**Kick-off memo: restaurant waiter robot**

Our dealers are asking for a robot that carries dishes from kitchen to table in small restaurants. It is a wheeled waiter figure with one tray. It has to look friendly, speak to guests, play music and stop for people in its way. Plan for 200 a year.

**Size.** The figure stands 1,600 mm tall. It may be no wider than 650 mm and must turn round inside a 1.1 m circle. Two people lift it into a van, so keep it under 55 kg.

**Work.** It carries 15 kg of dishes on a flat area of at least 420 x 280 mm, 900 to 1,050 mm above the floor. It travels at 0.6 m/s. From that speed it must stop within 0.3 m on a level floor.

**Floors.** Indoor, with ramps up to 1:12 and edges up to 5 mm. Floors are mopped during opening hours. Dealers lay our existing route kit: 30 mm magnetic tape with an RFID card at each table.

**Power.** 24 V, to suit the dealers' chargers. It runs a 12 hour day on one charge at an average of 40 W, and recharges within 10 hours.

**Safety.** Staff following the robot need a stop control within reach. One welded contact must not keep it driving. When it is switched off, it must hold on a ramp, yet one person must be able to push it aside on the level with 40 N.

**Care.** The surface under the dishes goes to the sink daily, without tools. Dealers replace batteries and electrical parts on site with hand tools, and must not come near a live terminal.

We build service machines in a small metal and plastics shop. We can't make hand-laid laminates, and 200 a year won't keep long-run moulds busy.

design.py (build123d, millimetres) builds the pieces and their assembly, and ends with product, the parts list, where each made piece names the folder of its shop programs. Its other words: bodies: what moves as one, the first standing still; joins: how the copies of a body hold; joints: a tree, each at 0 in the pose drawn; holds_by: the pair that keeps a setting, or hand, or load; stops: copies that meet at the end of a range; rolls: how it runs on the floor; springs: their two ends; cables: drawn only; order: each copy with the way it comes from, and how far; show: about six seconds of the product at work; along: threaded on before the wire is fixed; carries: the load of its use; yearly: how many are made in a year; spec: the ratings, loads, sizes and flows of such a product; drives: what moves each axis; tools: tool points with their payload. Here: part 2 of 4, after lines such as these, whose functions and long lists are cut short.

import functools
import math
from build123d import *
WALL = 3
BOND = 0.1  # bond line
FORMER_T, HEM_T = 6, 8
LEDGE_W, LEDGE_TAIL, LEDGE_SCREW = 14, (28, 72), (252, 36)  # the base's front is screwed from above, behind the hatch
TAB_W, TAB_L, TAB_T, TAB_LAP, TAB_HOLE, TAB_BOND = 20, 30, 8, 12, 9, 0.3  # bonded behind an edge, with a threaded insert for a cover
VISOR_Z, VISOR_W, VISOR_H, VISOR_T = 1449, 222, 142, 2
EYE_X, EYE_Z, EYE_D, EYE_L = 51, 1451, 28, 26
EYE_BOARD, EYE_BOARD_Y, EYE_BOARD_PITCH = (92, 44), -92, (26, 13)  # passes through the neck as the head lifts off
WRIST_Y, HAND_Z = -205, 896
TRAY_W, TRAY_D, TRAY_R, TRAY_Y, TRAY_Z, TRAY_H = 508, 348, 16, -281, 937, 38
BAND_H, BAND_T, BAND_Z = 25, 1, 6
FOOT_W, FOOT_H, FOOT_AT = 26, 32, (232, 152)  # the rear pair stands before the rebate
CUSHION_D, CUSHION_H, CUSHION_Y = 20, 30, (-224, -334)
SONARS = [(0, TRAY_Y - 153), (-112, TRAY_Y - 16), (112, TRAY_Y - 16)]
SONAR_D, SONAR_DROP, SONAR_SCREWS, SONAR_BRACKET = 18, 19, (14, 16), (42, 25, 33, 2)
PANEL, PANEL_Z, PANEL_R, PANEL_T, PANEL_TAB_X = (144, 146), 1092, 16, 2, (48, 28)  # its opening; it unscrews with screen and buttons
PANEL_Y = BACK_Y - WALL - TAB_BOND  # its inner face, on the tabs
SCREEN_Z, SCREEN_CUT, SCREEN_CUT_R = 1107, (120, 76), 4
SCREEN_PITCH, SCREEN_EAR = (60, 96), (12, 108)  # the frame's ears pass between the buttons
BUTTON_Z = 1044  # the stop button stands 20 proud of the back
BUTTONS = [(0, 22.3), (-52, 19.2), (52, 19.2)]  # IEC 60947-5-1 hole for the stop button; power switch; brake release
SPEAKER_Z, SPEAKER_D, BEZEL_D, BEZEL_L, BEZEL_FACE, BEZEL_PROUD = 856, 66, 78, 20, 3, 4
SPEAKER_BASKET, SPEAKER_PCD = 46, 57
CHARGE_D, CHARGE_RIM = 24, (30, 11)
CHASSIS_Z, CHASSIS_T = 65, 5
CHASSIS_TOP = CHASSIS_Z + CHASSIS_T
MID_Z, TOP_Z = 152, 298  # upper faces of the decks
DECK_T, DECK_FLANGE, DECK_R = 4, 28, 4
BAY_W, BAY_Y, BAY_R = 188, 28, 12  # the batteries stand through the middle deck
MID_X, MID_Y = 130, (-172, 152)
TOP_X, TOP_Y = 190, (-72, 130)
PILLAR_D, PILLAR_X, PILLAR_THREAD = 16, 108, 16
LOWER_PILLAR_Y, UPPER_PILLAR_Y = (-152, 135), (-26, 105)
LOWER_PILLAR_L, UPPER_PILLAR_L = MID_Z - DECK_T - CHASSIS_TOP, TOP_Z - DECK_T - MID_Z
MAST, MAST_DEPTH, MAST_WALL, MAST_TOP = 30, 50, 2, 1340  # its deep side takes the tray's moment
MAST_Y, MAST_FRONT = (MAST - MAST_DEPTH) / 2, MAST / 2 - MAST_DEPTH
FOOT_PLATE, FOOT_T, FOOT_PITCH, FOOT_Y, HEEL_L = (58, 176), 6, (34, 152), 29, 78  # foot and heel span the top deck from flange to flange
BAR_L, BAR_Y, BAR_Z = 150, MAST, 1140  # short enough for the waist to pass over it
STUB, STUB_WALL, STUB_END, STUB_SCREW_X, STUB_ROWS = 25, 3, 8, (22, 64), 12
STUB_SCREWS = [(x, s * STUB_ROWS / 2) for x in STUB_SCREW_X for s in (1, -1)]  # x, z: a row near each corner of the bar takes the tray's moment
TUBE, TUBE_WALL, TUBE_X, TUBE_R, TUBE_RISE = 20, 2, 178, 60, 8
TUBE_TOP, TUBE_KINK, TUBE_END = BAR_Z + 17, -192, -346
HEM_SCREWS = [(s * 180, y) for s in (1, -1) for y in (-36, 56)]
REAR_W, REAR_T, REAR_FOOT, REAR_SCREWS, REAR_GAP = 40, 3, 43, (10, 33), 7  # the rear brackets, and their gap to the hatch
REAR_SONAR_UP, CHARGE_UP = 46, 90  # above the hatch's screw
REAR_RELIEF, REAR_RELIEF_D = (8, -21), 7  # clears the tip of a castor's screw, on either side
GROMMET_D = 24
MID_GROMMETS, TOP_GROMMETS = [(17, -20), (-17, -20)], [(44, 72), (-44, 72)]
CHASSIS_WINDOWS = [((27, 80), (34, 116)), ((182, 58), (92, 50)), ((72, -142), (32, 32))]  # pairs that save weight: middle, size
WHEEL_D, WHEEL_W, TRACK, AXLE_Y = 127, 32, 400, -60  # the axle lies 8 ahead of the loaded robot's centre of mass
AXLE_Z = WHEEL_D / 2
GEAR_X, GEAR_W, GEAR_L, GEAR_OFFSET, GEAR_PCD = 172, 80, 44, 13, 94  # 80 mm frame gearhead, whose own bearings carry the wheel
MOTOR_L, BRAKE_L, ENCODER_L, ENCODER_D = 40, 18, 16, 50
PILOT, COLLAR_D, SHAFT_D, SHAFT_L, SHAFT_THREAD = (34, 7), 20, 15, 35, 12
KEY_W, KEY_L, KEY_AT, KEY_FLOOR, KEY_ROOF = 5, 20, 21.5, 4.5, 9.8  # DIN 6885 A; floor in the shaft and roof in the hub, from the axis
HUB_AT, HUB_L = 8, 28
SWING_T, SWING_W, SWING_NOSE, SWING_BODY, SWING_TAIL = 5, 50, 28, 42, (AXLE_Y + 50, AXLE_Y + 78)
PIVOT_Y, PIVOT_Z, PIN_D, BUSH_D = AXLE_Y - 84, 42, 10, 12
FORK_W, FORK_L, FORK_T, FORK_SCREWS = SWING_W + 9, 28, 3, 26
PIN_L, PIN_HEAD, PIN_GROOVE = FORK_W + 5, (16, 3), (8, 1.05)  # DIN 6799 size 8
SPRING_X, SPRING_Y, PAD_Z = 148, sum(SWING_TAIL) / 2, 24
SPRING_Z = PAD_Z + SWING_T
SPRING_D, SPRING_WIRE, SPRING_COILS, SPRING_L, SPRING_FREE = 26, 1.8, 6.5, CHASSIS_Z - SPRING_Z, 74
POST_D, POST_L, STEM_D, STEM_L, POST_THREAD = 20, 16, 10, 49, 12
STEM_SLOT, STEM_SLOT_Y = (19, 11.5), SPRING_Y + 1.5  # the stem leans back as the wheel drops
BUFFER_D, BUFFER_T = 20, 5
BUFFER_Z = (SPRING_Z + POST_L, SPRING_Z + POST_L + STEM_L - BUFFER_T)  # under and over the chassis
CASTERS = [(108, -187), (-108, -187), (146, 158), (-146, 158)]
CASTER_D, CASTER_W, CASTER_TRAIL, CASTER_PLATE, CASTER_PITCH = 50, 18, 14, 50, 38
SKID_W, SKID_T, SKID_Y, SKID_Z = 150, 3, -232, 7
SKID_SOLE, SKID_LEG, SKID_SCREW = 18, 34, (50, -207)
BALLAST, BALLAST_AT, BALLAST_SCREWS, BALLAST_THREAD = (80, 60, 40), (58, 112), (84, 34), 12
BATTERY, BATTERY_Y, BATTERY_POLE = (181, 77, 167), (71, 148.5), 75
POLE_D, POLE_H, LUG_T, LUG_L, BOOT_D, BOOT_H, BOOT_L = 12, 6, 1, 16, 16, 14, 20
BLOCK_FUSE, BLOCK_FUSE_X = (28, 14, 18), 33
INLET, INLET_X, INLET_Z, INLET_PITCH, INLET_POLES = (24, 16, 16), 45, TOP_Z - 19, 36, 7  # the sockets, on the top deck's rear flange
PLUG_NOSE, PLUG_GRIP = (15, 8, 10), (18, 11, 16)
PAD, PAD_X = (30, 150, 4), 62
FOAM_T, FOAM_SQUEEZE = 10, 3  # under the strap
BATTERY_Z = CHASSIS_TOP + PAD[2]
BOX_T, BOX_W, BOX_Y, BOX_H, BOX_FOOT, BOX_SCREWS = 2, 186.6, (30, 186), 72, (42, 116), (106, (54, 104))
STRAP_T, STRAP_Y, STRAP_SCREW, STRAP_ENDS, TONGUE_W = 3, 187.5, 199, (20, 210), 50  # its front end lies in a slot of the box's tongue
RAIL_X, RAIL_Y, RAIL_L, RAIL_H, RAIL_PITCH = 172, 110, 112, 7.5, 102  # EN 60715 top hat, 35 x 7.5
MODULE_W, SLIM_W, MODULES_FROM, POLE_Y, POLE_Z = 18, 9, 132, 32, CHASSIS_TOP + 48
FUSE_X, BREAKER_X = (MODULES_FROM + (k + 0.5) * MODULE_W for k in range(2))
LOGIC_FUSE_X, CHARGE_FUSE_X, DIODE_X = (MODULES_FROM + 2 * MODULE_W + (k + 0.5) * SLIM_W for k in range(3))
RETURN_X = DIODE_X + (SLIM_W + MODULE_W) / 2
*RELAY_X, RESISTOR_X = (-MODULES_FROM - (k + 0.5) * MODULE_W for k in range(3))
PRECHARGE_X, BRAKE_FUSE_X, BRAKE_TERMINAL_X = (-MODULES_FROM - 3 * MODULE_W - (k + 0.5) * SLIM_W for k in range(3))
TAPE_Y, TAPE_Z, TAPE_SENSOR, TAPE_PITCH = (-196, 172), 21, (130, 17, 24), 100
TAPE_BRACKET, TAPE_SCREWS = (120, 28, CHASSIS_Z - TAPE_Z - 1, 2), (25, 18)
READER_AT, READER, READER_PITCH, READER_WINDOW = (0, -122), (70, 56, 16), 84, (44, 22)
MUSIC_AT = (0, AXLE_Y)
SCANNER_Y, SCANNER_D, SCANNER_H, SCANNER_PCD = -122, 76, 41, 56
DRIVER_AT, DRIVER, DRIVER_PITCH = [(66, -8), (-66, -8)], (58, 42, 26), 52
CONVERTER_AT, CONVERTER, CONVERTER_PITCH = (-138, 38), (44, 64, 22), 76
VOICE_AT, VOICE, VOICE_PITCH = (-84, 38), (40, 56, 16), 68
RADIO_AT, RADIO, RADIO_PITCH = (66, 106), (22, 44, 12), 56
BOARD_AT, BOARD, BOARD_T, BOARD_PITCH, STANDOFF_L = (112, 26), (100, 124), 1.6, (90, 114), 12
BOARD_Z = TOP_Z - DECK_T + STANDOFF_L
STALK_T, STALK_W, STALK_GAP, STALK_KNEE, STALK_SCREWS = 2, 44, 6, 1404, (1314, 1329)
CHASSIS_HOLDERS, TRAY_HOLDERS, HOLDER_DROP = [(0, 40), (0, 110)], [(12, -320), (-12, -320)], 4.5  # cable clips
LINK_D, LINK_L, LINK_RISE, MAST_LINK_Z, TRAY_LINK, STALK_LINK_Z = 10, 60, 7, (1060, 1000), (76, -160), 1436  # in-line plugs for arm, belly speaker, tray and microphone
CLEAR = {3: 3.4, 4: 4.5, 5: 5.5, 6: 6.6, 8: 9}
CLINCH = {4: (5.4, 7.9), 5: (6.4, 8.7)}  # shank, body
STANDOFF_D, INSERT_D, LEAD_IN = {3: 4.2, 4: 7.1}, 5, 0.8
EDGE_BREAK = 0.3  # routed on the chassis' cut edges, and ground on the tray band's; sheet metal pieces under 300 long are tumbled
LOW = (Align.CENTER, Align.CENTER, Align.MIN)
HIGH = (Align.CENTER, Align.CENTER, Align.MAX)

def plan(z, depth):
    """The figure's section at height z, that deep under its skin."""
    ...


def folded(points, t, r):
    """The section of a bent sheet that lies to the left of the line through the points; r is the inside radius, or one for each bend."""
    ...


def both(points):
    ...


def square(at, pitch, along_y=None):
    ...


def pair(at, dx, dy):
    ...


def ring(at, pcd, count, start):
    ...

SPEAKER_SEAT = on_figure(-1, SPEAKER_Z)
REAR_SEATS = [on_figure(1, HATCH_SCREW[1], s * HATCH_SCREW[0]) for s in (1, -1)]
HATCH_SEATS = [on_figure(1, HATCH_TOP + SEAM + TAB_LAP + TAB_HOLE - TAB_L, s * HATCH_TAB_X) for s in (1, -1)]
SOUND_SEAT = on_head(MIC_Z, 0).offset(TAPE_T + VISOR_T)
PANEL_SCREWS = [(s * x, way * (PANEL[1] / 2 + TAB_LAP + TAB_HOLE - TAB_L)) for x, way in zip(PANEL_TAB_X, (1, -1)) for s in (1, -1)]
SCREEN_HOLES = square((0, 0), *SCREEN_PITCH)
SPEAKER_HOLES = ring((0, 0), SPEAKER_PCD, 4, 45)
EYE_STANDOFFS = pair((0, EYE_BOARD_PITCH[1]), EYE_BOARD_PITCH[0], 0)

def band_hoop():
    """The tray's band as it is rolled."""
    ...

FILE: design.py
def make_tray_band():
    """Both outer edges are broken; the inner ones lie in the sealant."""
    with BuildPart() as part:
        add(band_hoop())
        outside = part.faces().filter_by(lambda face: face.normal_at().dot(face.center()) > TRAY_D / 4)
        chamfer([edge for edge in outside.edges() if edge.bounding_box().size.Z < BAND_T], EDGE_BREAK)
    return part.part


def angle_bracket(width, reach, drop, t):
    """An angle that hangs from z = 0: one leg runs along +y, the other down from y = 0."""
    with BuildPart() as part:
        with BuildSketch(Plane.YZ):
            add(folded([(reach, 0), (0, 0), (0, -drop)], t, t))
        extrude(amount=width / 2, both=True)
        fillet(part.edges().filter_by(Axis.Y).group_by(Axis.Z)[0] + part.edges().filter_by(Axis.Z).group_by(Axis.Y)[-1], 5)
    return part.part


def make_sonar_bracket():
    with BuildPart() as part:
        add(angle_bracket(*SONAR_BRACKET))
        with Locations(*pair((0, SONAR_SCREWS[1]), 2 * SONAR_SCREWS[0], 0)):
            Hole(2)
        with Locations(Plane.XZ.shift_origin((0, 0, -SONAR_DROP))):
            Hole(SONAR_D / 2 + 0.2)
    return part.part


# ======== Frame

PILLARS_LOW, PILLARS_UP = both([(PILLAR_X, y) for y in LOWER_PILLAR_Y]), both([(PILLAR_X, y) for y in UPPER_PILLAR_Y])
FORK_X = GEAR_X + SWING_W / 2
CASTER_HOLES = [p for at in CASTERS for p in square(at, CASTER_PITCH)]
FORK_HOLES = both(pair((FORK_X, PIVOT_Y), FORK_SCREWS, 0))
BOX_HOLES = both([(BOX_SCREWS[0], y) for y in BOX_SCREWS[1]])
SKID_HOLES = both([SKID_SCREW])
BALLAST_HOLES = both(pair((BALLAST_SCREWS[0], BALLAST_AT[1]), 0, BALLAST_SCREWS[1]))
TAPE_HOLES = both([(TAPE_SCREWS[0], y - math.copysign(TAPE_SCREWS[1], y)) for y in TAPE_Y])
RAIL_HOLES = both(pair((RAIL_X, RAIL_Y), RAIL_PITCH, 0))
READER_HOLES = pair(READER_AT, READER_PITCH, 0)
MUSIC_HOLES = ring(MUSIC_AT, SPEAKER_PCD, 4, 45)
REAR_LEAN = math.asin(REAR_SEATS[0].z_dir.Z)
REAR_FACES = [seat.offset(-WALL - REAR_GAP) for seat in REAR_SEATS]
REAR_RISE = (REAR_FACES[0].origin.Z - CHASSIS_TOP) / math.cos(REAR_LEAN)  # from the bracket's heel up to the hatch's screw
REAR_HEELS = [Plane(face.origin - face.y_dir * REAR_RISE, -face.x_dir, (0, 0, 1)) for face in REAR_FACES]
REAR_HOLES = [tuple(heel.from_local_coords(p))[:2] for heel in REAR_HEELS for p in both([(REAR_SCREWS[0], -REAR_SCREWS[1])])]
CHASSIS_TAPS = {5: [*CASTER_HOLES, *FORK_HOLES, *BOX_HOLES, *SKID_HOLES, *TAPE_HOLES, *RAIL_HOLES, *REAR_HOLES, *both([LEDGE_SCREW]), (0, STRAP_SCREW)], 4: READER_HOLES + MUSIC_HOLES}
SCANNER_HOLES = ring((0, SCANNER_Y), SCANNER_PCD, 3, 90)
DRIVER_HOLES = [p for at in DRIVER_AT for p in pair(at, 0, DRIVER_PITCH)]
MODULE_HOLES = [*pair(CONVERTER_AT, 0, CONVERTER_PITCH), *pair(VOICE_AT, 0, VOICE_PITCH), *pair(RADIO_AT, RADIO_PITCH, 0)]
BOARD_HOLES = square(BOARD_AT, *BOARD_PITCH)
FOOT_HOLES = square((0, FOOT_Y), *FOOT_PITCH)
INLET_HOLES = both(pair((INLET_X, INLET_Z), INLET_PITCH, 0))  # x, z


def make_chassis():
    with BuildPart() as part:
        with BuildSketch():
            add(plan(CHASSIS_TOP, WALL + 2))
            with BuildSketch(mode=Mode.SUBTRACT) as wells:
                length = GEAR_L + MOTOR_L + BRAKE_L + ENCODER_L  # each drive comes up from below, with its wheel
                with Locations(*both([(GEAR_X - length / 2 + 5, AXLE_Y)])):
                    Rectangle(length + 20, 2 * SWING_BODY + 12)
                with Locations(*both([(TRACK / 2, AXLE_Y)])):
                    Rectangle(WHEEL_W + 12, WHEEL_D + 10)
                fillet(wells.vertices(), 5)
            with Locations(READER_AT):
                RectangleRounded(*READER_WINDOW, 5, mode=Mode.SUBTRACT)
            with Locations(MUSIC_AT):
                Circle(SPEAKER_BASKET / 2, mode=Mode.SUBTRACT)
            for middle, size in CHASSIS_WINDOWS:
                with Locations(*both([middle])):
                    RectangleRounded(*size, 8, mode=Mode.SUBTRACT)
            with Locations(*both([(SPRING_X, STEM_SLOT_Y)])):
                SlotOverall(*STEM_SLOT, rotation=90, mode=Mode.SUBTRACT)
            with Locations(*PILLARS_LOW):
                Circle(CLEAR[8] / 2, mode=Mode.SUBTRACT)
            with Locations(*BALLAST_HOLES):
                Circle(CLEAR[5] / 2, mode=Mode.SUBTRACT)
            for d, holes in CHASSIS_TAPS.items():
                with Locations(*holes):
                    Circle(d / 2, mode=Mode.SUBTRACT)
        extrude(amount=CHASSIS_T)
    return part.part


def channel(start, end):
    """A deck's section: its upper face at 0, and a flange turned down at each end."""
    return folded([(end, -DECK_FLANGE), (end, 0), (start, 0), (start, -DECK_FLANGE)], DECK_T, DECK_R)


def make_middle_deck():
    with BuildPart() as part:
        with BuildSketch(Plane.XZ.offset(-MID_Y[1])):
            add(channel(-MID_X, MID_X))
        extrude(amount=MID_Y[1] - MID_Y[0])
        with BuildSketch():
            with Locations((0, BAY_Y + 100)):
                RectangleRounded(BAY_W, 200, BAY_R)
            for d, holes in ((CLEAR[8], PILLARS_LOW + PILLARS_UP), (CLEAR[3], SCANNER_HOLES), (CLINCH[4][0], DRIVER_HOLES), (GROMMET_D, MID_GROMMETS)):
                with Locations(*holes):
                    Circle(d / 2)
        extrude(amount=-DECK_T, mode=Mode.SUBTRACT)
        with BuildSketch(Plane.YZ):  # the gearheads rise into these notches
            with Locations((AXLE_Y, -DECK_FLANGE)):
                RectangleRounded(GEAR_W + 24, 12, 4)
        extrude(amount=MID_X, both=True, mode=Mode.SUBTRACT)
    return part.part


def make_top_deck():
    with BuildPart() as part:
        with BuildSketch(Plane.YZ):
            add(channel(*TOP_Y))
        extrude(amount=TOP_X, both=True)
        with BuildSketch():
            for d, holes in ((CLEAR[8], PILLARS_UP + FOOT_HOLES), (STANDOFF_D[3], BOARD_HOLES), (CLINCH[4][0], MODULE_HOLES),
                             (CLINCH[5][0], HEM_SCREWS), (GROMMET_D, TOP_GROMMETS)):
                with Locations(*holes):
                    Circle(d / 2)
        extrude(amount=-DECK_T, mode=Mode.SUBTRACT)
        with BuildSketch(Plane.XZ.offset(-TOP_Y[1])):
            with Locations(*[(x, z - TOP_Z) for x, z in INLET_HOLES]):
                Circle(CLINCH[4][0] / 2)
        extrude(amount=DECK_T, mode=Mode.SUBTRACT)
    return part.part


def pillar(length):
    with BuildPart() as part:
        Cylinder(PILLAR_D / 2, length, align=LOW)
        chamfer(part.edges().filter_by(GeomType.CIRCLE), 0.5)
        with Locations(Plane.XY.offset(length), Plane.YX):  # M8
            Hole(4, PILLAR_THREAD)
    return part.part


def make_lower_pillar():
    return pillar(LOWER_PILLAR_L)


def make_upper_pillar():
    return pillar(UPPER_PILLAR_L)


def box_section(size, wall, depth=None):
    with BuildSketch() as sketch:
        RectangleRounded(size, depth or size, wall)
        Rectangle(size - 2 * wall, (depth or size) - 2 * wall, mode=Mode.SUBTRACT)
    return sketch.sketch


MAST_L = MAST_TOP - TOP_Z - FOOT_T
STUB_L = TUBE_X - TUBE / 2 - STUB_END


def make_mast():
    with BuildPart() as part:
        extrude(box_section(MAST, MAST_WALL, MAST_DEPTH), amount=MAST_L)
        with Locations(*[Plane.XZ.offset(MAST_DEPTH / 2) * Pos(0, z - TOP_Z - FOOT_T) for z in STALK_SCREWS]):  # M4
            Hole(2, MAST_WALL)
    return part.part


def make_mast_foot():
    with BuildPart() as part:
        with BuildSketch():
            with Locations((0, FOOT_Y)):
                RectangleRounded(*FOOT_PLATE, 10)
            with Locations((0, MAST_Y)):
                Circle(8, mode=Mode.SUBTRACT)  # vents the mast
            with Locations(*FOOT_HOLES):
                Circle(CLEAR[8] / 2, mode=Mode.SUBTRACT)
        extrude(amount=FOOT_T)
    return part.part


def make_mast_heel():
    """Lies on the foot behind the mast, with its side walls in line with the mast's."""
    with BuildPart() as part:
        extrude(Plane.ZX * box_section(MAST, MAST_WALL), amount=HEEL_L)
    return part.part


def make_shoulder_bar():
    with BuildPart() as part:
        extrude(Plane.YZ * box_section(MAST, MAST_WALL), amount=BAR_L / 2, both=True)
        with Locations(*[Plane.ZX * Pos(z, x) for x, z in both(STUB_SCREWS)]):  # from behind, through the back panel's opening
            Cylinder(CLEAR[6] / 2, MAST, align=LOW, mode=Mode.SUBTRACT)
    return part.part


def make_arm_stub():
    """Slides into the shoulder bar; its outer end is at x = 0."""
    with BuildPart() as part:
        extrude(Plane.YZ * box_section(STUB, STUB_WALL), amount=-STUB_L)
        with Locations(*[Plane.ZX * Pos(z, x - STUB_END - STUB_L) for x, z in STUB_SCREWS]):  # M6
            Cylinder(3, STUB, align=LOW, mode=Mode.SUBTRACT)
    return part.part


def make_rear_bracket():
    """Stands on the chassis and leans with the hatch; it takes the hatch's screw, a sensor and, on the left, the charge socket."""
    up = Vector(0, -math.sin(REAR_LEAN), math.cos(REAR_LEAN))
    top = up * (REAR_RISE + CHARGE_UP + REAR_W / 2)
    with BuildPart() as part:
        with BuildSketch(Plane.YZ):
            add(folded([(-REAR_FOOT, 0), (0, 0), (top.Y, top.Z)], REAR_T, REAR_T))
        extrude(amount=REAR_W / 2, both=True)
        with Locations(*both([(REAR_SCREWS[0], -REAR_SCREWS[1])])):
            Cylinder(CLEAR[5] / 2, 3 * REAR_T, mode=Mode.SUBTRACT)
        with Locations(*both([REAR_RELIEF])):
            Cylinder(REAR_RELIEF_D / 2, 3 * REAR_T, mode=Mode.SUBTRACT)
        for rise, d in ((0, STANDOFF_D[4]), (REAR_SONAR_UP, SONAR_D + 0.4), (CHARGE_UP, CHARGE_D + 0.4)):
            with Locations(Plane(up * (REAR_RISE + rise), (1, 0, 0), up.cross(Vector(1, 0, 0)))):
                Cylinder(d / 2, 3 * REAR_T, mode=Mode.SUBTRACT)
    return part.part


ELBOW_Z = HAND_Z - (BAR_Y - TUBE_KINK) * math.tan(math.radians(TUBE_RISE))
RIVET_NUT_D = 9


def make_arm_tube():
    with BuildPart() as part:
        with BuildLine() as path:
            FilletPolyline((0, BAR_Y, TUBE_TOP), (0, BAR_Y, ELBOW_Z), (0, TUBE_KINK, HAND_Z), (0, TUBE_END, HAND_Z), radius=TUBE_R)
        sweep(Pos(0, BAR_Y, TUBE_TOP) * box_section(TUBE, TUBE_WALL), path.line)
        with Locations(*[(0, y, HAND_Z + TUBE / 2) for y in CUSHION_Y]):
            Hole(RIVET_NUT_D / 2, 2 * TUBE_WALL)
    return part.part


STRAP_Z = BATTERY_Z + BATTERY[2] + FOAM_T - FOAM_SQUEEZE


def make_battery_box():
    half, (front, back), lift, slot = BOX_W / 2, BOX_Y, 2 * BOX_T, STRAP_Z + STRAP_T - CHASSIS_TOP
    with BuildPart() as part:
        with BuildSketch(Plane.XY.offset(lift)):
            add(folded([(-half, back), (-half, front), (half, front), (half, back)], BOX_T, BOX_T))
        extrude(amount=BOX_H - lift)
        with BuildSketch(Plane.XZ.offset(-BOX_FOOT[1])):
            add(folded([(half - BOX_T, 20), (half - BOX_T, 0), (BOX_SCREWS[0] + 8, 0)], BOX_T, BOX_T))
            mirror(about=Plane.YZ)
        extrude(amount=BOX_FOOT[1] - BOX_FOOT[0])
        with BuildSketch(Plane.XZ.offset(-front)):  # the tongue that holds the strap's front end down
            with Locations((0, slot + 10)):
                RectangleRounded(TONGUE_W, slot - BOX_H / 2, 6, align=(Align.CENTER, Align.MAX))
            with Locations((0, slot)):
                Rectangle(PAD[0] + 2, STRAP_T + 2, align=(Align.CENTER, Align.MAX), mode=Mode.SUBTRACT)
        extrude(amount=-BOX_T)
        with Locations(*BOX_HOLES):
            Hole(CLEAR[6] / 2)
    return part.part


def make_battery_strap():
    with BuildPart() as part:
        with BuildSketch(Plane.YZ):
            add(folded([(STRAP_ENDS[0], STRAP_Z), (STRAP_Y, STRAP_Z), (STRAP_Y, CHASSIS_TOP), (STRAP_ENDS[1], CHASSIS_TOP)], STRAP_T, STRAP_T))
        extrude(amount=PAD[0] / 2, both=True)
        with Locations((0, STRAP_SCREW, CHASSIS_TOP)):
            Cylinder(CLEAR[6] / 2, 10, mode=Mode.SUBTRACT)
    return part.part


def pad(thickness):
    with BuildPart() as part:
        with BuildSketch():
            RectangleRounded(PAD[0], PAD[1], 3)
        extrude(amount=thickness)
    return part.part


def make_battery_pad():
    return pad(PAD[2])


def make_strap_pad():
    return pad(FOAM_T)


TAPE_HOLE_Z = TAPE_Z + TAPE_SENSOR[2] / 2 - 1 - CHASSIS_Z


def make_tape_bracket():
    with BuildPart() as part:
        add(angle_bracket(*TAPE_BRACKET))
        with Locations(*both([TAPE_SCREWS])):
            Hole(CLEAR[5] / 2)
        with BuildSketch(Plane.XZ):
            with Locations(*pair((0, TAPE_HOLE_Z), TAPE_PITCH, 0)):  # slots set the sensor's height
                SlotCenterToCenter(4, CLEAR[4], rotation=90)
            with Locations((0, TAPE_HOLE_Z)):
                Circle(6)
        extrude(amount=-TAPE_BRACKET[3], mode=Mode.SUBTRACT)
    return part.part


def make_skid():
    with BuildPart() as part:
        with BuildSketch(Plane.YZ):
            add(folded([(SKID_Y + SKID_LEG, CHASSIS_Z), (SKID_Y, CHASSIS_Z), (SKID_Y, SKID_Z), (SKID_Y + SKID_SOLE, SKID_Z)], SKID_T, SKID_T))
        extrude(amount=SKID_W / 2, both=True)
        fillet([e for e in part.edges().filter_by(Axis.Z) if e.center().Y > SKID_Y + 2 * SKID_T], 5)
        with Locations(*[(x, y, CHASSIS_Z) for x, y in SKID_HOLES]):
            Hole(CLEAR[5] / 2, SKID_T)
    return part.part


def make_ballast_bar():
    """Hangs from z = 0."""
    with BuildPart() as part:
        Box(*BALLAST, align=HIGH)
        chamfer(part.edges(), 1)
        with Locations(*pair((BALLAST_SCREWS[0] - BALLAST_AT[0], 0), 0, BALLAST_SCREWS[1])):  # M5
            Hole(2.5, BALLAST_THREAD)
    return part.part


# ======== Drive; along the axle z runs outward from the gearhead's face, and x is up

GEAR_HOLES = ring((GEAR_OFFSET, 0), GEAR_PCD, 4, 45)


def axle_plane(side):
    return Plane((side * GEAR_X, AXLE_Y, AXLE_Z), (0, 0, 1), (side, 0, 0))


@functools.cache
def make_left_swing_arm():
    nose, outer, (tail_from, tail_to) = PIVOT_Y - SWING_NOSE / 2 - 2 * SWING_T, GEAR_X + SWING_W, SWING_TAIL
    low, high, bend = PIVOT_Z - SWING_NOSE / 2, PIVOT_Z + SWING_NOSE / 2, PAD_Z + 2 * SWING_T
    front, back, top = AXLE_Y - SWING_BODY, AXLE_Y + SWING_BODY, AXLE_Z + GEAR_OFFSET + SWING_BODY
    with BuildPart() as part:
        with BuildSketch(Plane.XY.offset(low)):
            add(folded([(GEAR_X, PIVOT_Y), (GEAR_X, nose), (outer, nose), (outer, PIVOT_Y)], SWING_T, SWING_T))
        extrude(amount=SWING_NOSE)
        with BuildSketch(Plane.YZ.offset(outer)):
            with Locations((PIVOT_Y, PIVOT_Z)):
                Circle(SWING_NOSE / 2)
        extrude(amount=-SWING_T)
        with BuildSketch(Plane.YZ.offset(GEAR_X)) as plate:
            Polygon((PIVOT_Y, low), (front, PAD_Z), (back, PAD_Z), (back, bend), (tail_to, bend), (tail_to, bend + 14), (back, bend + 14),
                    (back, top), (front, top), (front, high), (PIVOT_Y, high), align=None)
            fillet([v for v in plate.vertices() if v.X in (front, back)], 4)
        extrude(amount=SWING_T)
        with BuildSketch(Plane.XZ.offset(-tail_to)):  # the spring's pad
            add(folded([(SPRING_X - 16, PAD_Z), (GEAR_X + SWING_T, PAD_Z), (GEAR_X + SWING_T, bend + 2)], SWING_T, SWING_T))
        extrude(amount=tail_to - tail_from)
        with Locations((SPRING_X, SPRING_Y, SPRING_Z)):
            Hole(CLEAR[5] / 2, SWING_T)
        with BuildSketch(axle_plane(1)):
            Circle(PILOT[0] / 2 + 0.15)
            with Locations(*GEAR_HOLES):
                Circle(CLEAR[5] / 2)
        extrude(amount=SWING_T, mode=Mode.SUBTRACT)
        with Locations(Plane.YZ.shift_origin((0, PIVOT_Y, PIVOT_Z))):
            Cylinder(BUSH_D / 2, 2 * outer + 2, mode=Mode.SUBTRACT)
    return part.part


def make_right_swing_arm():
    return mirror(make_left_swing_arm(), Plane.YZ)


FORK_H = CHASSIS_Z - PIVOT_Z


def make_pivot_fork():
    with BuildPart() as part:
        with BuildSketch(Plane.XZ):
            add(folded([(-FORK_W / 2, FORK_H), (-FORK_W / 2, 0), (FORK_W / 2, 0), (FORK_W / 2, FORK_H)], FORK_T, FORK_T))
        extrude(amount=FORK_L / 2, both=True)
        with Locations(*[Plane.YZ.offset(s * (FORK_W - FORK_T) / 2) for s in (1, -1)]):
            with Locations((0, FORK_H)):
                Cylinder(FORK_L / 2, FORK_T)
                Cylinder(PIN_D / 2, FORK_T, mode=Mode.SUBTRACT)
        with Locations(*pair((0, 0), FORK_SCREWS, 0)):
            Hole(CLEAR[5] / 2)
    return part.part


PIN_PLAY, PIN_FLOAT = 0.04, 0.4


def make_pivot_pin():
    with BuildPart() as part:
        Cylinder(PIN_HEAD[0] / 2, PIN_HEAD[1], align=HIGH)
        Cylinder((PIN_D - PIN_PLAY) / 2, PIN_L, align=LOW)
        chamfer(part.edges().filter_by(GeomType.CIRCLE).sort_by(Axis.Z)[-1], 1)
        with BuildSketch(Plane.XY.offset(FORK_W + PIN_FLOAT)):
            Circle(PIN_D)
            Circle(PIN_GROOVE[0] / 2, mode=Mode.SUBTRACT)
        extrude(amount=PIN_GROOVE[1], mode=Mode.SUBTRACT)
    return part.part


def make_key():
    """As it lies in the +x side of the gearhead's shaft."""
    with BuildPart() as part:
        with BuildSketch(Plane.YZ.offset(KEY_FLOOR)):
            with Locations((0, KEY_AT)):
                SlotOverall(KEY_L, KEY_W, rotation=90)
        extrude(amount=KEY_W)
    return part.part


def tube(outer, bore, length):
    with BuildPart() as part:
        with BuildSketch():
            Circle(outer / 2)
            Circle(bore / 2, mode=Mode.SUBTRACT)
        extrude(amount=length)
    return part.part


def make_spring_post():
    """Guides the spring; its stem passes the chassis, with a rubber washer under and over it."""
    with BuildPart() as part:
        Cylinder(POST_D / 2, POST_L, align=LOW)
        Cylinder(STEM_D / 2, POST_L + STEM_L, align=LOW)
        chamfer([edge for edge in part.edges().filter_by(GeomType.CIRCLE) if edge.radius > STEM_D / 2 + 1 or edge.arc_center.Z > POST_L + 1], LEAD_IN)
        with Locations(Plane.XY.offset(POST_L + STEM_L), Plane.YX):  # M5
            Hole(2.5, POST_THREAD)
    return part.part


def make_wheel_spring():
    return tube(SPRING_D, SPRING_D - 2 * SPRING_WIRE, SPRING_L)


# ======== Boards


def board(size, holes):
    with BuildPart() as part:
        with BuildSketch():
            RectangleRounded(*size, 3)
            with Locations(*holes):
                Circle(1.6, mode=Mode.SUBTRACT)
        extrude(amount=BOARD_T)
    return part.part


def make_main_board():
    return board(BOARD, square((0, 0), *BOARD_PITCH))


EYE_SOCKET, LAMP_X = (0, -12), 37


def make_eye_board():
    return board(EYE_BOARD, EYE_STANDOFFS)


# ======== Bought parts


def stack(*steps):
    """Cylinders on one axis: diameter, from, to."""
    with BuildPart() as part:
        for d, start, end in steps:
            with Locations((0, 0, start)):
                Cylinder(d / 2, end - start, align=LOW)
    return part.part


@functools.cache
def make_screw(standard, d, length):
    head_d, head_h, key = {"ISO4762": {4: (7, 4, 3), 5: (8.5, 5, 4), 6: (10, 6, 5), 8: (13, 8, 6)},
                           "ISO7380": {3: (5.7, 1.65, 2), 4: (7.6, 2.2, 2.5), 5: (9.5, 2.75, 3), 8: (14, 4.4, 5)},
                           "TAPPING": {3.5: (6.6, 2.6, 2)}}[standard][d]
    with BuildPart() as part:
        Cylinder(head_d / 2, head_h, align=LOW)
        fillet(part.edges().sort_by(Axis.Z)[-1], head_h * (0.1 if standard == "ISO4762" else 0.8))
        Cylinder(d / 2, length, align=HIGH)
        with BuildSketch(Plane.XY.offset(head_h)):
            RegularPolygon(key / 2, 6, major_radius=False)
        extrude(amount=-0.55 * head_h, mode=Mode.SUBTRACT)
    return part.part


def make_nut(d, flats, height, collar=0):
    with BuildPart() as part:
        with BuildSketch():
            RegularPolygon(flats / 2, 6, major_radius=False)
        extrude(amount=height)
        Cylinder(flats / 2 - 0.5, height + collar, align=LOW)
        Hole(d / 2)
    return part.part


def make_insert():
    with BuildPart() as part:
        Cylinder(INSERT_D / 2, TAB_T, align=HIGH)
        Hole(2)
    return part.part


def make_clinch_nut(d):
    with BuildPart() as part:
        add(stack((CLINCH[d][0], -0.9, 0), (CLINCH[d][1], 0, 2)))
        Hole(d / 2)
    return part.part


def make_rivet_nut():
    with BuildPart() as part:
        add(stack((RIVET_NUT_D, -10, 0), (13, 0, 1)))
        Hole(3)
    return part.part


def make_cushion():
    with BuildPart() as part:
        add(stack((6, -10, 0), (CUSHION_D, 0, CUSHION_H)))
        with Locations((0, 0, CUSHION_H)):
            Hole(3, 8)
    return part.part


def make_tray_foot():
    with BuildPart() as part:
        with BuildSketch():
            RectangleRounded(FOOT_W, FOOT_W, 6)
        extrude(amount=-FOOT_H, taper=5)
        Hole(2)
        with Locations((0, 0, -3)):
            Cylinder(6, FOOT_H, align=HIGH, mode=Mode.SUBTRACT)
    return part.part


BRAKE_Z, ENCODER_Z = -GEAR_L - MOTOR_L - BRAKE_L / 2, -GEAR_L - MOTOR_L - BRAKE_L - ENCODER_L / 2  # their glands


def make_gearmotor():
    with BuildPart() as part:
        with BuildSketch():
            with Locations((GEAR_OFFSET, 0)):
                RectangleRounded(GEAR_W, GEAR_W, 6)
        extrude(amount=-GEAR_L - 8)
        with Locations((GEAR_OFFSET, 0, -GEAR_L)):
            Cylinder(GEAR_W / 2 - 2, MOTOR_L, align=HIGH)
            Cylinder(ENCODER_D / 2 + 2, MOTOR_L + BRAKE_L, align=HIGH)
            Cylinder(ENCODER_D / 2, MOTOR_L + BRAKE_L + ENCODER_L, align=HIGH)
        with Locations(*[Plane.YZ.offset(GEAR_OFFSET).shift_origin((GEAR_OFFSET, 0, z)) for z in (BRAKE_Z, ENCODER_Z)]):
            Cylinder(4.5, ENCODER_D / 2 + 6, align=LOW)
        Cylinder(PILOT[0] / 2 - 0.02, PILOT[1], align=LOW)
        with Locations((0, 0, PILOT[1])):
            Hole(COLLAR_D / 2 + 0.03, 37)
        with Locations(*GEAR_HOLES):
            Hole(2.5, 12)
    return part.part


def make_gearmotor_shaft():
    with BuildPart() as part:
        add(stack((COLLAR_D, -29.9, HUB_AT), (SHAFT_D - 0.02, HUB_AT, SHAFT_L)))
        chamfer(part.edges().sort_by(Axis.Z)[-1], 0.5)
        add(make_key(), mode=Mode.SUBTRACT)
        with Locations((0, 0, SHAFT_L)):
            Hole(2.5, SHAFT_THREAD)
    return part.part


def make_e_clip():
    with BuildPart() as part:
        add(tube(16, PIN_GROOVE[0], 1))
        with Locations((6, 0)):
            Box(12, 6.6, 4, mode=Mode.SUBTRACT)
    return part.part


def make_bush():
    with BuildPart() as part:
        add(stack((18, -1, 0), (BUSH_D + 0.03, 0, SWING_T)))  # r6 in H7
        Hole(PIN_D / 2 + 0.01)
    return part.part


WHEEL_AT = TRACK / 2 - GEAR_X
RIM_D = WHEEL_D - 24


def make_wheel_hub():
    with BuildPart() as part:
        add(stack((30, HUB_AT, HUB_AT + HUB_L), (RIM_D, WHEEL_AT - 3, WHEEL_AT + 3)))
        with Locations((0, 0, WHEEL_AT - WHEEL_W / 2)):
            add(tube(RIM_D, RIM_D - 8, WHEEL_W))
        Hole(SHAFT_D / 2)
        with PolarLocations(31, 5):
            Hole(10)
        with BuildSketch(Plane.XY.offset(HUB_AT)):
            Rectangle(KEY_ROOF, KEY_W, align=(Align.MIN, Align.CENTER))
        extrude(amount=HUB_L, mode=Mode.SUBTRACT)
    return part.part


def make_tyre():
    with BuildPart() as part:
        with Locations((0, 0, WHEEL_AT)):
            Cylinder(WHEEL_D / 2, WHEEL_W)
        fillet(part.edges().filter_by(GeomType.CIRCLE), 6)
        Hole(RIM_D / 2)
    return part.part


CASTER_PLATE_Z, CASTER_CROWN = CHASSIS_Z - 3, CHASSIS_Z - 7


def make_caster_plate():
    with BuildPart() as part:
        with BuildSketch(Plane.XY.offset(CASTER_PLATE_Z)):
            RectangleRounded(CASTER_PLATE, CASTER_PLATE, 5)
            with Locations(*square((0, 0), CASTER_PITCH)):
                Circle(CLEAR[5] / 2, mode=Mode.SUBTRACT)
        extrude(amount=CHASSIS_Z - CASTER_PLATE_Z)
        add(stack((38, CASTER_CROWN, CASTER_PLATE_Z), (8, CASTER_CROWN - 2.6, CASTER_CROWN), (16, CASTER_CROWN - 4.5, CASTER_CROWN - 2.6)))
    return part.part


def make_caster_fork():
    hub, crown = (CASTER_TRAIL, CASTER_D / 2), CASTER_CROWN - 2.5
    with BuildPart() as part:
        with Locations((0, 0, crown)):
            add(tube(40, 8.1, 2.45))
        with BuildSketch(*[Plane.YZ.offset(s * (CASTER_W / 2 + 1.3)) for s in (1, -1)]):
            Polygon((-15, crown + 1), (hub[0] - 5.5, hub[1] - 2), (hub[0] + 6, hub[1]), (15, crown + 1), align=None)
            with Locations(hub):
                Circle(6.5)
        extrude(amount=1, both=True)
        with Locations(Plane.YZ.shift_origin((0, *hub))):
            Cylinder(2.5, CASTER_W + 6)
    return part.part


def make_caster_wheel():
    with BuildPart() as part:
        with Locations(Plane.YZ.shift_origin((0, CASTER_TRAIL, CASTER_D / 2))):
            Cylinder(CASTER_D / 2, CASTER_W)
            fillet(part.edges().filter_by(GeomType.CIRCLE), 3)
            Hole(2.53)
    return part.part


POLE_THREAD = 10


def make_battery():
    with BuildPart() as part:
        Box(*BATTERY, align=LOW)
        fillet(part.edges().filter_by(Axis.Z), 4)
        with Locations(*[(x, 0, BATTERY[2] + POLE_H) for x in (BATTERY_POLE, -BATTERY_POLE)]):  # M5 terminals, plus at +x
            Cylinder(POLE_D / 2, POLE_H, align=HIGH)
            Hole(2.5, POLE_THREAD)
    return part.part


def make_ring_lug():
    with BuildPart() as part:
        Cylinder(5, LUG_T, align=LOW)
        Box(LUG_L, 4, LUG_T, align=(Align.MIN, Align.CENTER, Align.MIN))
        with Locations((LUG_L, 0)):
            Box(8, 4, 4, align=(Align.MAX, Align.CENTER, Align.MIN))
        Hole(2.65)
    return part.part


def make_terminal_boot():
    """Grips the post, and covers screw and lug."""
    with BuildPart() as part:
        Cylinder(BOOT_D / 2, BOOT_H, align=LOW)
        Box(BOOT_L, 8, BOOT_H, align=(Align.MIN, Align.CENTER, Align.MIN))
        fillet(part.edges().group_by(Axis.Z)[-1], 2)
        Cylinder(POLE_D / 2 - 0.2, BOOT_H - 2, align=LOW, mode=Mode.SUBTRACT)
        Box(BOOT_L, 4.2, BOOT_H - 2, align=(Align.MIN, Align.CENTER, Align.MIN), mode=Mode.SUBTRACT)
    return part.part


def make_battery_fuse():
    with BuildPart() as part:
        Box(*BLOCK_FUSE, align=LOW)
        fillet(part.edges().filter_by(Axis.Z), 3)
    return part.part


def keyed(width, height):
    """A plug's section: two cut corners let it in one way only."""
    with BuildSketch() as sketch:
        Rectangle(width, height)
        chamfer(sketch.vertices().group_by(Axis.X)[-1], 2.5)
    return sketch.sketch


def make_battery_socket():
    with BuildPart() as part:
        Box(*INLET, align=LOW)
        with BuildSketch():
            RectangleRounded(INLET_PITCH + 11, INLET[1], 4)
        extrude(amount=2)
        with Locations(*pair((0, 0), INLET_PITCH, 0)):
            Hole(CLEAR[4] / 2)
        extrude(Plane.XY.offset(INLET[2]) * keyed(*PLUG_NOSE[:2]), amount=-PLUG_NOSE[2], mode=Mode.SUBTRACT)
    return part.part


def make_battery_plug():
    with BuildPart() as part:
        extrude(keyed(*PLUG_GRIP[:2]), amount=PLUG_GRIP[2])
        extrude(keyed(*PLUG_NOSE[:2]), amount=-PLUG_NOSE[2])
        chamfer(part.edges().group_by(Axis.Z)[0], LEAD_IN)
    return part.part

def make_rail():
    with BuildPart() as part:
        with BuildSketch(Plane.YZ):
            add(folded([(-17.5, RAIL_H - 1), (-13.5, RAIL_H - 1), (-13.5, 0), (13.5, 0), (13.5, RAIL_H - 1), (17.5, RAIL_H - 1)], 1, 0.5))
        extrude(amount=RAIL_L / 2, both=True)
        with Locations(*pair((0, 0), RAIL_PITCH, 0)):
            Hole(CLEAR[5] / 2)
    return part.part


def make_rail_module(height, handle=0, width=MODULE_W):
    """A device that clips on the top-hat rail, with a terminal on each shoulder."""
    with BuildPart() as part:
        with BuildSketch(Plane.YZ):
            with Locations((0, RAIL_H - 3)):
                Rectangle(80, POLE_Z - CHASSIS_TOP - RAIL_H + 3, align=(Align.CENTER, Align.MIN))
                Rectangle(44, height, align=(Align.CENTER, Align.MIN))
            if handle:
                with Locations((6, RAIL_H - 3 + height)):
                    Rectangle(8, 2 * handle)
            with Locations((0, RAIL_H)):
                Rectangle(35, 1, align=(Align.CENTER, Align.MAX), mode=Mode.SUBTRACT)
                Rectangle(34, 4, align=(Align.CENTER, Align.MAX), mode=Mode.SUBTRACT)
        extrude(amount=width / 2 - 0.05, both=True)
    return part.part


PLUG_H = 6


def make_module(size, pitch, sockets):
    """A boxed module with a mounting ear at each end and its sockets on top."""
    with BuildPart() as part:
        Box(*size, align=LOW)
        fillet(part.edges().filter_by(Axis.Z), 2)
        with BuildSketch():
            RectangleRounded(min(size[0], 24), pitch + 11, 4)
        extrude(amount=2)
        with Locations(*pair((0, 0), 0, pitch)):
            Hole(CLEAR[4] / 2)
        with Locations(*[(x, y, size[2]) for x, y in sockets]):
            Box(10, 8, PLUG_H, align=LOW)
    return part.part


DRIVER_SOCKETS = {"motor": (-18, 0), "bus in": (-4, -14), "bus out": (-4, 14), "plus": (20, 10), "minus": (20, -10)}
CONVERTER_SOCKETS = {"plus": (-10, -22), "minus": (-10, 22), "out": (10, 22)}
VOICE_SOCKETS = {"control": (10, 18), "belly": (10, -6), "music": (-10, 18), "microphone": (10, -20)}


def make_reader():
    with BuildPart() as part:
        Box(*READER, align=HIGH)
        fillet(part.edges().filter_by(Axis.Z), 4)
        with BuildSketch():
            RectangleRounded(READER_PITCH + 12, 24, 4)
        extrude(amount=-2)
        with Locations(*pair((0, 0), READER_PITCH, 0)):
            Hole(CLEAR[4] / 2)
        Box(14, 8, PLUG_H, align=LOW)
    return part.part


def make_tape_sensor():
    with BuildPart() as part:
        with Locations((0, 0, TAPE_Z - CHASSIS_Z)):
            Box(*TAPE_SENSOR, align=(Align.CENTER, Align.MAX, Align.MIN))
        with Locations(Plane.XZ.reverse().shift_origin((0, 0, TAPE_HOLE_Z))):
            Cylinder(3.5, 6, align=LOW)
            with Locations(*pair((0, 0), TAPE_PITCH, 0)):
                Hole(2, 8)
    return part.part


def make_scanner():
    with BuildPart() as part:
        add(stack((SCANNER_D, 0, 20), (SCANNER_D - 6, 20, SCANNER_H)))
        fillet(part.edges().sort_by(Axis.Z)[-1], 5)
        with Locations(Plane.YX):
            with Locations(*[(y - SCANNER_Y, x) for x, y in SCANNER_HOLES]):
                Hole(1.5, 7)
    return part.part


def make_speaker():
    with BuildPart() as part:
        add(stack((SPEAKER_D, -3, 0), (36, -26, -14)))
        with Locations((0, 0, -3)):
            Cone(16, SPEAKER_BASKET / 2, 11, align=HIGH)
        Cone(8, SPEAKER_BASKET / 2 - 3, 10, align=HIGH, mode=Mode.SUBTRACT)
        with Locations(*SPEAKER_HOLES):
            Hole(CLEAR[4] / 2)
    return part.part


SCREEN_DEPTH = 24


def make_screen():
    with BuildPart() as part:
        with BuildSketch():
            RectangleRounded(SCREEN_CUT[0] + 8, SCREEN_CUT[1] + 8, SCREEN_CUT_R + 4)
            with Locations(*pair((0, 0), SCREEN_PITCH[0], 0)):
                RectangleRounded(*SCREEN_EAR, 5)
            with Locations(*SCREEN_HOLES):
                Circle(CLEAR[4] / 2, mode=Mode.SUBTRACT)
        extrude(amount=3)
        with BuildSketch():
            RectangleRounded(SCREEN_CUT[0] - 1, SCREEN_CUT[1] - 1, SCREEN_CUT_R)
        extrude(amount=-SCREEN_DEPTH)
        with Locations((0, 0, 2)):
            Box(96, 55, 2, align=LOW, mode=Mode.SUBTRACT)
    return part.part


def make_stop_button():
    with BuildPart() as part:
        add(stack((20, -38, -16), (22, -16, 0), (30, 0, 5), (20, 5, 11), (40, 11, 21)))
        fillet(part.edges().sort_by(Axis.Z)[-1], 7)
    return part.part


def make_push_button():
    return stack((16, -32, -18), (19, -18, 0), (22, 0, 2), (14, 2, 3))


def make_charge_socket():
    with BuildPart() as part:
        add(stack((18, -24, -16), (CHARGE_D, -16, 0), (CHARGE_RIM[0], 0, CHARGE_RIM[1])))
        with Locations((0, 0, CHARGE_RIM[1])):
            Hole(8, 12)
    return part.part


def make_socket_cap():
    return stack((17.4, -6, 0), (CHARGE_RIM[0] - 2, 0, 2))


def make_link():
    """A plug and socket in their holder, which stands on z = 0; the lead runs along y."""
    with BuildPart() as part:
        Box(14, 24, LINK_RISE, align=LOW)
        with Locations(Plane.XZ.shift_origin((0, 0, LINK_RISE))):
            Cylinder(LINK_D / 2, LINK_L - 16)
            Cylinder(LINK_D / 2 - 2, LINK_L)
    return part.part


SONAR_L = 34


def make_sonar():
    with BuildPart() as part:
        add(stack((7, -SONAR_L, -28), (SONAR_D, -28, 7)))
        with Locations((0, 0, 7)):
            Hole(7, 1)
    return part.part


def make_grommet(d, grip):
    with BuildPart() as part:
        add(stack((d + 2, -grip - 2, -grip), (d, -grip, 0), (d + 5, 0, 2)))
        Hole(d / 2 - 2.5)
    return part.part


LOOM_D = 4
TIE_Z = (460, 640, 780)


def make_cable_tie():
    with BuildPart() as part:
        with BuildSketch():
            with Locations((0, MAST_Y + LOOM_D + 0.75)):
                RectangleRounded(MAST + 2, MAST_DEPTH + 2 * LOOM_D + 3.5, 2)
                RectangleRounded(MAST, MAST_DEPTH + 2 * LOOM_D + 1.5, 1, mode=Mode.SUBTRACT)
            with Locations((MAST / 2 + 3, 0)):
                Rectangle(5, 6)
        extrude(amount=4.8)
    return part.part


def make_cable_clip():
    """Hangs under a face; the lead runs along y."""
    with BuildPart() as part:
        Box(14, 14, 1.5, align=HIGH)
        Box(8, 6, HOLDER_DROP + 4, align=HIGH)
        with Locations(Plane.XZ.shift_origin((0, 0, -HOLDER_DROP))):
            Hole(2.5)
    return part.part


# ======== Places

SIDES = (1, -1)  # left, right
AXLES = [axle_plane(s).location for s in SIDES]
DOWN, TURNED = Rot(180, 0, 0), Rot(0, 0, 180)
TO_FRONT, TO_BACK = Rot(90, 0, 0), Rot(-90, 0, 0)  # z to -y, z to +y
PIVOTS = [Plane((s * FORK_X, PIVOT_Y, PIVOT_Z), (0, 0, 1), (s, 0, 0)).location for s in SIDES]
SPRINGS = both([(SPRING_X, SPRING_Y)])
TAPES = [Pos(0, TAPE_Y[0], CHASSIS_Z), Pos(0, TAPE_Y[1], CHASSIS_Z) * TURNED]
DRIVERS = [Pos(*DRIVER_AT[0], MID_Z), Pos(*DRIVER_AT[1], MID_Z) * TURNED]
SONAR_SEATS = [Pos(x, y, TRAY_Z - SONAR_DROP) * TO_FRONT for x, y in SONARS]
REAR_SONAR_SEATS = [face.location * Pos(0, REAR_SONAR_UP) for face in REAR_FACES]
REAR_SONARS = [seat * Pos(0, 0, WALL) for seat in REAR_SONAR_SEATS]  # flush with the hatch
CHARGE_SEAT = REAR_FACES[0].location * Pos(0, CHARGE_UP)
HATCH_TABS = [seat.location * Pos(0, 0, -WALL - TAB_BOND) for seat in HATCH_SEATS]
PANEL_TABS = [Pos(x, PANEL_Y, PANEL_Z + z) * TO_BACK * (TURNED if z > 0 else Location()) for x, z in PANEL_SCREWS]
SCREEN_SEAT, STOP_SEAT, POWER_SEAT, RELEASE_SEAT = (Pos(x, PANEL_Y + PANEL_T, z) * TO_BACK for x, z in ((0, SCREEN_Z), *((x, BUTTON_Z) for x, _ in BUTTONS)))
EYE_BOARD_SEAT = Pos(0, EYE_BOARD_Y, EYE_Z) * TO_FRONT
MIC_SEAT = SOUND_SEAT.offset(-VISOR_T - BOND).location
BEZEL_SEAT = SPEAKER_SEAT.location * Pos(0, 0, BEZEL_PROUD)
STUB_Y = BAR_Y + (MAST - 2 * MAST_WALL - STUB) / 2  # drawn against the bar's back wall
TUBES = [Pos(s * TUBE_X, 0, 0) for s in SIDES]
HALVES = (Location(), TURNED)
LINKS = [*(Plane((s * MAST / 2, 0, z), (0, s, 0), (s, 0, 0)).location for s, z in zip(SIDES, MAST_LINK_Z)), Plane((*TRAY_LINK, TRAY_Z), (0, 1, 0), (0, 0, -1)).location,
         Plane((0, EYE_BOARD_Y + STALK_GAP + STALK_T, STALK_LINK_Z), (0, 0, 1), (0, 1, 0)).location]
MIC_H, WAVE_T, NUT_M8, WASHER_M6, WASHER_M8, LARGE_WASHER = 5, 0.5, 6.8, (12, 6.4, 1.6), (16, 8.4, 1.6), (20, 5.3, 1.5)
POST_TOP = SPRING_Z + POST_L + STEM_L
BATTERY_TOP = BATTERY_Z + BATTERY[2]
POLES = [Pos(s * BATTERY_POLE, y, BATTERY_TOP + POLE_H) * turn for y in BATTERY_Y for s, turn in zip(SIDES, HALVES[::-1])]  # plus and minus of each block; the lugs point inward
INLETS = [Pos(s * INLET_X, TOP_Y[1], INLET_Z) * TO_BACK for s in SIDES]


def at(points, z, turn=Location()):
    return [Pos(x, y, z) * turn for x, y in points]


def placed(piece, places):
    return [place * piece for place in places]


def on_axles(z, points=((0, 0),), turn=Location()):
    return [axle * place for axle in AXLES for place in at(points, z, turn)]


HEM_SEATS = at(HEM_SCREWS, TOP_Z + HEM_T)
COVER_SEATS = at(both([LEDGE_SCREW]), CHASSIS_TOP + FORMER_T)

if __name__ == "__main__":
    m3, m4, m4_10, m5, m5_12, m5_16, m8 = (make_screw("ISO7380", d, length) for d, length in ((3, 8), (4, 8), (4, 10), (5, 8), (5, 12), (5, 16), (8, 16)))
    tapping = make_screw("TAPPING", 3.5, 13)
    assembly = Compound(children=[
        Pos(0, 0, CHASSIS_Z) * make_chassis(),  # Chassis-1
        *placed(make_caster_plate(), at(CASTERS, 0)),  # Caster plate
        *placed(make_caster_fork(), at(CASTERS, 0)),  # Caster fork
        *placed(make_caster_wheel(), at(CASTERS, 0)),  # Caster wheel
        *placed(m5, at(CASTER_HOLES, CASTER_PLATE_Z, DOWN)),  # Caster screw, thread lock
        Pos() * make_skid(),  # Skid-1
        *placed(m5, at(SKID_HOLES, CHASSIS_Z - SKID_T, DOWN)),  # Skid screw, thread lock
        *placed(make_ballast_bar(), [Pos(s * BALLAST_AT[0], BALLAST_AT[1], CHASSIS_Z) * turn for s, turn in zip(SIDES, HALVES)]),  # Ballast bar
        *placed(m5_12, at(BALLAST_HOLES, CHASSIS_TOP)),  # Ballast screw, thread lock
        *placed(make_tape_bracket(), TAPES),  # Tape bracket
        *placed(make_tape_sensor(), TAPES),  # Tape sensor
        *placed(m4, [t * Pos(x, TAPE_BRACKET[3], z) * TO_BACK for t in TAPES for x, z in pair((0, TAPE_HOLE_Z), TAPE_PITCH, 0)]),  # Tape sensor screw
        *placed(m5, at(TAPE_HOLES, CHASSIS_Z - TAPE_BRACKET[3], DOWN)),  # Tape bracket screw
        Pos(*READER_AT, CHASSIS_Z) * make_reader(),  # Card reader-1
        *placed(m4, at(READER_HOLES, CHASSIS_Z - 2, DOWN)),  # Reader screw
        *placed(make_pivot_fork(), at(both([(FORK_X, PIVOT_Y)]), CHASSIS_Z, DOWN)),  # Pivot fork
        *placed(m5, at(FORK_HOLES, CHASSIS_Z - FORK_T, DOWN)),  # Fork screw, thread lock
        Pos() * make_left_swing_arm(),  # Left swing arm-1
        Pos() * make_right_swing_arm(),  # Right swing arm-1
        *placed(make_bush(), [p * turn * Pos(0, 0, -SWING_W / 2) for p in PIVOTS for turn in (Location(), DOWN)]),  # Pivot bush
        *placed(make_pivot_pin(), [p * Pos(0, 0, FORK_W / 2) * DOWN for p in PIVOTS]),  # Pivot pin
        *placed(make_e_clip(), [p * Pos(0, 0, -FORK_W / 2 - PIN_FLOAT - PIN_GROOVE[1]) for p in PIVOTS]),  # Pin clip
        *placed(make_gearmotor(), AXLES),  # Gearmotor
        *placed(make_gearmotor_shaft(), AXLES),  # Gearmotor shaft
        *placed(make_screw("ISO4762", 5, 12), on_axles(SWING_T, GEAR_HOLES)),  # Gearmotor screw, thread lock
        *placed(make_key(), AXLES),  # Shaft key
        *placed(make_wheel_hub(), AXLES),  # Wheel hub
        *placed(make_tyre(), AXLES),  # Tyre
        *placed(tube(*LARGE_WASHER), on_axles(HUB_AT + HUB_L) + at(SPRINGS, POST_TOP)),  # Large washer
        *placed(make_screw("ISO4762", 5, 12), on_axles(HUB_AT + HUB_L + LARGE_WASHER[2])),  # Wheel screw, thread lock
        *placed(make_spring_post(), at(SPRINGS, SPRING_Z)),  # Spring post
        *placed(m5_12, at(SPRINGS, PAD_Z, DOWN) + at(SPRINGS, POST_TOP + LARGE_WASHER[2])),  # Post screw, thread lock
        *placed(tube(BUFFER_D, STEM_D - 0.5, BUFFER_T), at(SPRINGS, BUFFER_Z[0]) + at(SPRINGS, BUFFER_Z[1])),  # Rubber washer
        *placed(make_wheel_spring(), at(SPRINGS, SPRING_Z)),  # Wheel spring
        Pos(0, 0, CHASSIS_TOP) * make_battery_box(),  # Battery box-1
        *placed(m5, at(BOX_HOLES, CHASSIS_TOP + BOX_T)),  # Box screw
        *placed(make_battery_pad(), at(both([(PAD_X, sum(BATTERY_Y) / 2)]), CHASSIS_TOP)),  # Battery pad
        Pos(0, sum(BATTERY_Y) / 2, STRAP_Z - FOAM_T) * make_strap_pad(),  # Strap pad-1
        *placed(make_battery(), at([(0, y) for y in BATTERY_Y], BATTERY_Z)),  # Battery
        *placed(make_ring_lug(), POLES),  # Ring lug
        *placed(m5, [pole * Pos(0, 0, LUG_T) for pole in POLES]),  # Terminal screw
        *placed(make_terminal_boot(), [pole * Pos(0, 0, -POLE_H) for pole in POLES]),  # Terminal boot
        *placed(make_battery_fuse(), at([(BLOCK_FUSE_X, y) for y in BATTERY_Y], BATTERY_TOP)),  # Battery fuse
        *placed(make_battery_socket(), INLETS),  # Battery socket
        *placed(make_battery_plug(), [inlet * Pos(0, 0, INLET[2]) for inlet in INLETS]),  # Battery plug
        *placed(m4, [Pos(x, TOP_Y[1] + 2, z) * TO_BACK for x, z in INLET_HOLES]),  # Socket screw
        Pos() * make_battery_strap(),  # Battery strap-1
        Pos(0, STRAP_SCREW, CHASSIS_TOP + STRAP_T) * m5_12,  # Strap screw-1
        *placed(make_rail(), at(both([(RAIL_X, RAIL_Y)]), CHASSIS_TOP)),  # Rail
        *placed(m5, at(RAIL_HOLES, CHASSIS_TOP + 1)),  # Rail screw
        Pos(FUSE_X, RAIL_Y, CHASSIS_TOP) * make_rail_module(60, 3),  # Fuse holder-1
        Pos(BREAKER_X, RAIL_Y, CHASSIS_TOP) * make_rail_module(64, 8),  # Circuit breaker-1
        Pos(LOGIC_FUSE_X, RAIL_Y, CHASSIS_TOP) * make_rail_module(52, 3, SLIM_W),  # Logic fuse-1
        Pos(CHARGE_FUSE_X, RAIL_Y, CHASSIS_TOP) * make_rail_module(52, 3, SLIM_W),  # Charge fuse-1
        Pos(DIODE_X, RAIL_Y, CHASSIS_TOP) * make_rail_module(52, 0, SLIM_W),  # Charge diode-1
        Pos(RETURN_X, RAIL_Y, CHASSIS_TOP) * make_rail_module(46),  # Return terminal-1
        *placed(make_rail_module(60), at([(x, RAIL_Y) for x in RELAY_X], CHASSIS_TOP)),  # Motor relay
        Pos(RESISTOR_X, RAIL_Y, CHASSIS_TOP) * make_rail_module(50),  # Precharge resistor-1
        Pos(PRECHARGE_X, RAIL_Y, CHASSIS_TOP) * make_rail_module(58, 0, SLIM_W),  # Precharge relay-1
        Pos(BRAKE_FUSE_X, RAIL_Y, CHASSIS_TOP) * make_rail_module(52, 3, SLIM_W),  # Brake fuse-1
        Pos(BRAKE_TERMINAL_X, RAIL_Y, CHASSIS_TOP) * make_rail_module(46, 0, SLIM_W),  # Brake terminal-1
        *placed(make_rear_bracket(), [heel.location for heel in REAR_HEELS]),  # Rear bracket
        *placed(m5, at(REAR_HOLES, CHASSIS_TOP + REAR_T + WAVE_T)),  # Rear bracket screw
        *placed(tube(STANDOFF_D[4], 4, REAR_T + REAR_GAP), [face.location * Pos(0, 0, -REAR_T) for face in REAR_FACES]),  # Hatch standoff
        CHARGE_SEAT * make_charge_socket(),  # Charge socket-1
        CHARGE_SEAT * Pos(0, 0, -REAR_T) * DOWN * make_nut(CHARGE_D, 29, 4),  # Charge socket nut-1
        CHARGE_SEAT * Pos(0, 0, CHARGE_RIM[1]) * make_socket_cap(),  # Socket cap-1
        *placed(make_speaker(), [Pos(*MUSIC_AT, CHASSIS_TOP) * DOWN, BEZEL_SEAT * Pos(0, 0, -2 * BEZEL_FACE)]),  # Speaker
        *placed(m4, at(MUSIC_HOLES, CHASSIS_TOP + 3)),  # Speaker screw
        *placed(make_lower_pillar(), at(PILLARS_LOW, CHASSIS_TOP)),  # Lower pillar
        *placed(make_upper_pillar(), at(PILLARS_UP, MID_Z)),  # Upper pillar
        *placed(m8, at(PILLARS_LOW, CHASSIS_Z, DOWN) + at(PILLARS_UP, MID_Z - DECK_T, DOWN) + at(PILLARS_LOW, MID_Z) + at(PILLARS_UP, TOP_Z)),  # Pillar screw, thread lock
        Pos(0, 0, MID_Z) * make_middle_deck(),  # Middle deck-1
        Pos(0, 0, TOP_Z) * make_top_deck(),  # Top deck-1
        *placed(make_clinch_nut(4), at(DRIVER_HOLES, MID_Z - DECK_T, DOWN) + at(MODULE_HOLES, TOP_Z - DECK_T, DOWN) + [Pos(x, TOP_Y[1] - DECK_T, z) * TO_FRONT for x, z in INLET_HOLES] + [Pos(x, PANEL_Y, SCREEN_Z + z) * TO_FRONT for x, z in SCREEN_HOLES]),  # Clinch nut M4
        *placed(make_clinch_nut(5), at(HEM_SCREWS, TOP_Z - DECK_T, DOWN)),  # Clinch nut M5
        *placed(make_grommet(GROMMET_D, DECK_T), at(MID_GROMMETS, MID_Z) + at(TOP_GROMMETS, TOP_Z)),  # Grommet
        Pos(0, SCANNER_Y, MID_Z) * make_scanner(),  # Laser scanner-1
        *placed(m3, at(SCANNER_HOLES, MID_Z - DECK_T, DOWN)),  # Scanner screw
        *placed(make_module(DRIVER, DRIVER_PITCH, DRIVER_SOCKETS.values()), DRIVERS),  # Motor driver
        Pos(*CONVERTER_AT, TOP_Z) * make_module(CONVERTER, CONVERTER_PITCH, CONVERTER_SOCKETS.values()),  # Converter-1
        Pos(*VOICE_AT, TOP_Z) * make_module(VOICE, VOICE_PITCH, VOICE_SOCKETS.values()),  # Voice module-1
        Pos(*RADIO_AT, TOP_Z) * Rot(0, 0, 90) * make_module(RADIO, RADIO_PITCH, [(0, -14)]),  # Radio module-1
        *placed(m4, at(DRIVER_HOLES, MID_Z + 2) + at(MODULE_HOLES, TOP_Z + 2)),  # Module screw
        *placed(tube(STANDOFF_D[3], 3, STANDOFF_L), at(BOARD_HOLES, TOP_Z - DECK_T)),  # Board standoff
        Pos(*BOARD_AT, BOARD_Z) * make_main_board(),  # Main board-1
        *placed(m3, at(BOARD_HOLES, BOARD_Z + BOARD_T) + [EYE_BOARD_SEAT * p for p in at(EYE_STANDOFFS, BOARD_T)]),  # Board screw
        Pos(0, 0, TOP_Z) * make_mast_foot(),  # Mast foot-1
        Pos(0, MAST_Y, TOP_Z + FOOT_T) * make_mast(),  # Mast-1
        Pos(0, MAST / 2, TOP_Z + FOOT_T + MAST / 2) * make_mast_heel(),  # Mast heel-1
        Pos(0, BAR_Y, BAR_Z) * make_shoulder_bar(),  # Shoulder bar-1
        *placed(make_screw("ISO4762", 8, 25), at(FOOT_HOLES, TOP_Z + FOOT_T)),  # Mast bolt
        *placed(tube(*WASHER_M8), at(FOOT_HOLES, TOP_Z - DECK_T, DOWN)),  # Mast washer
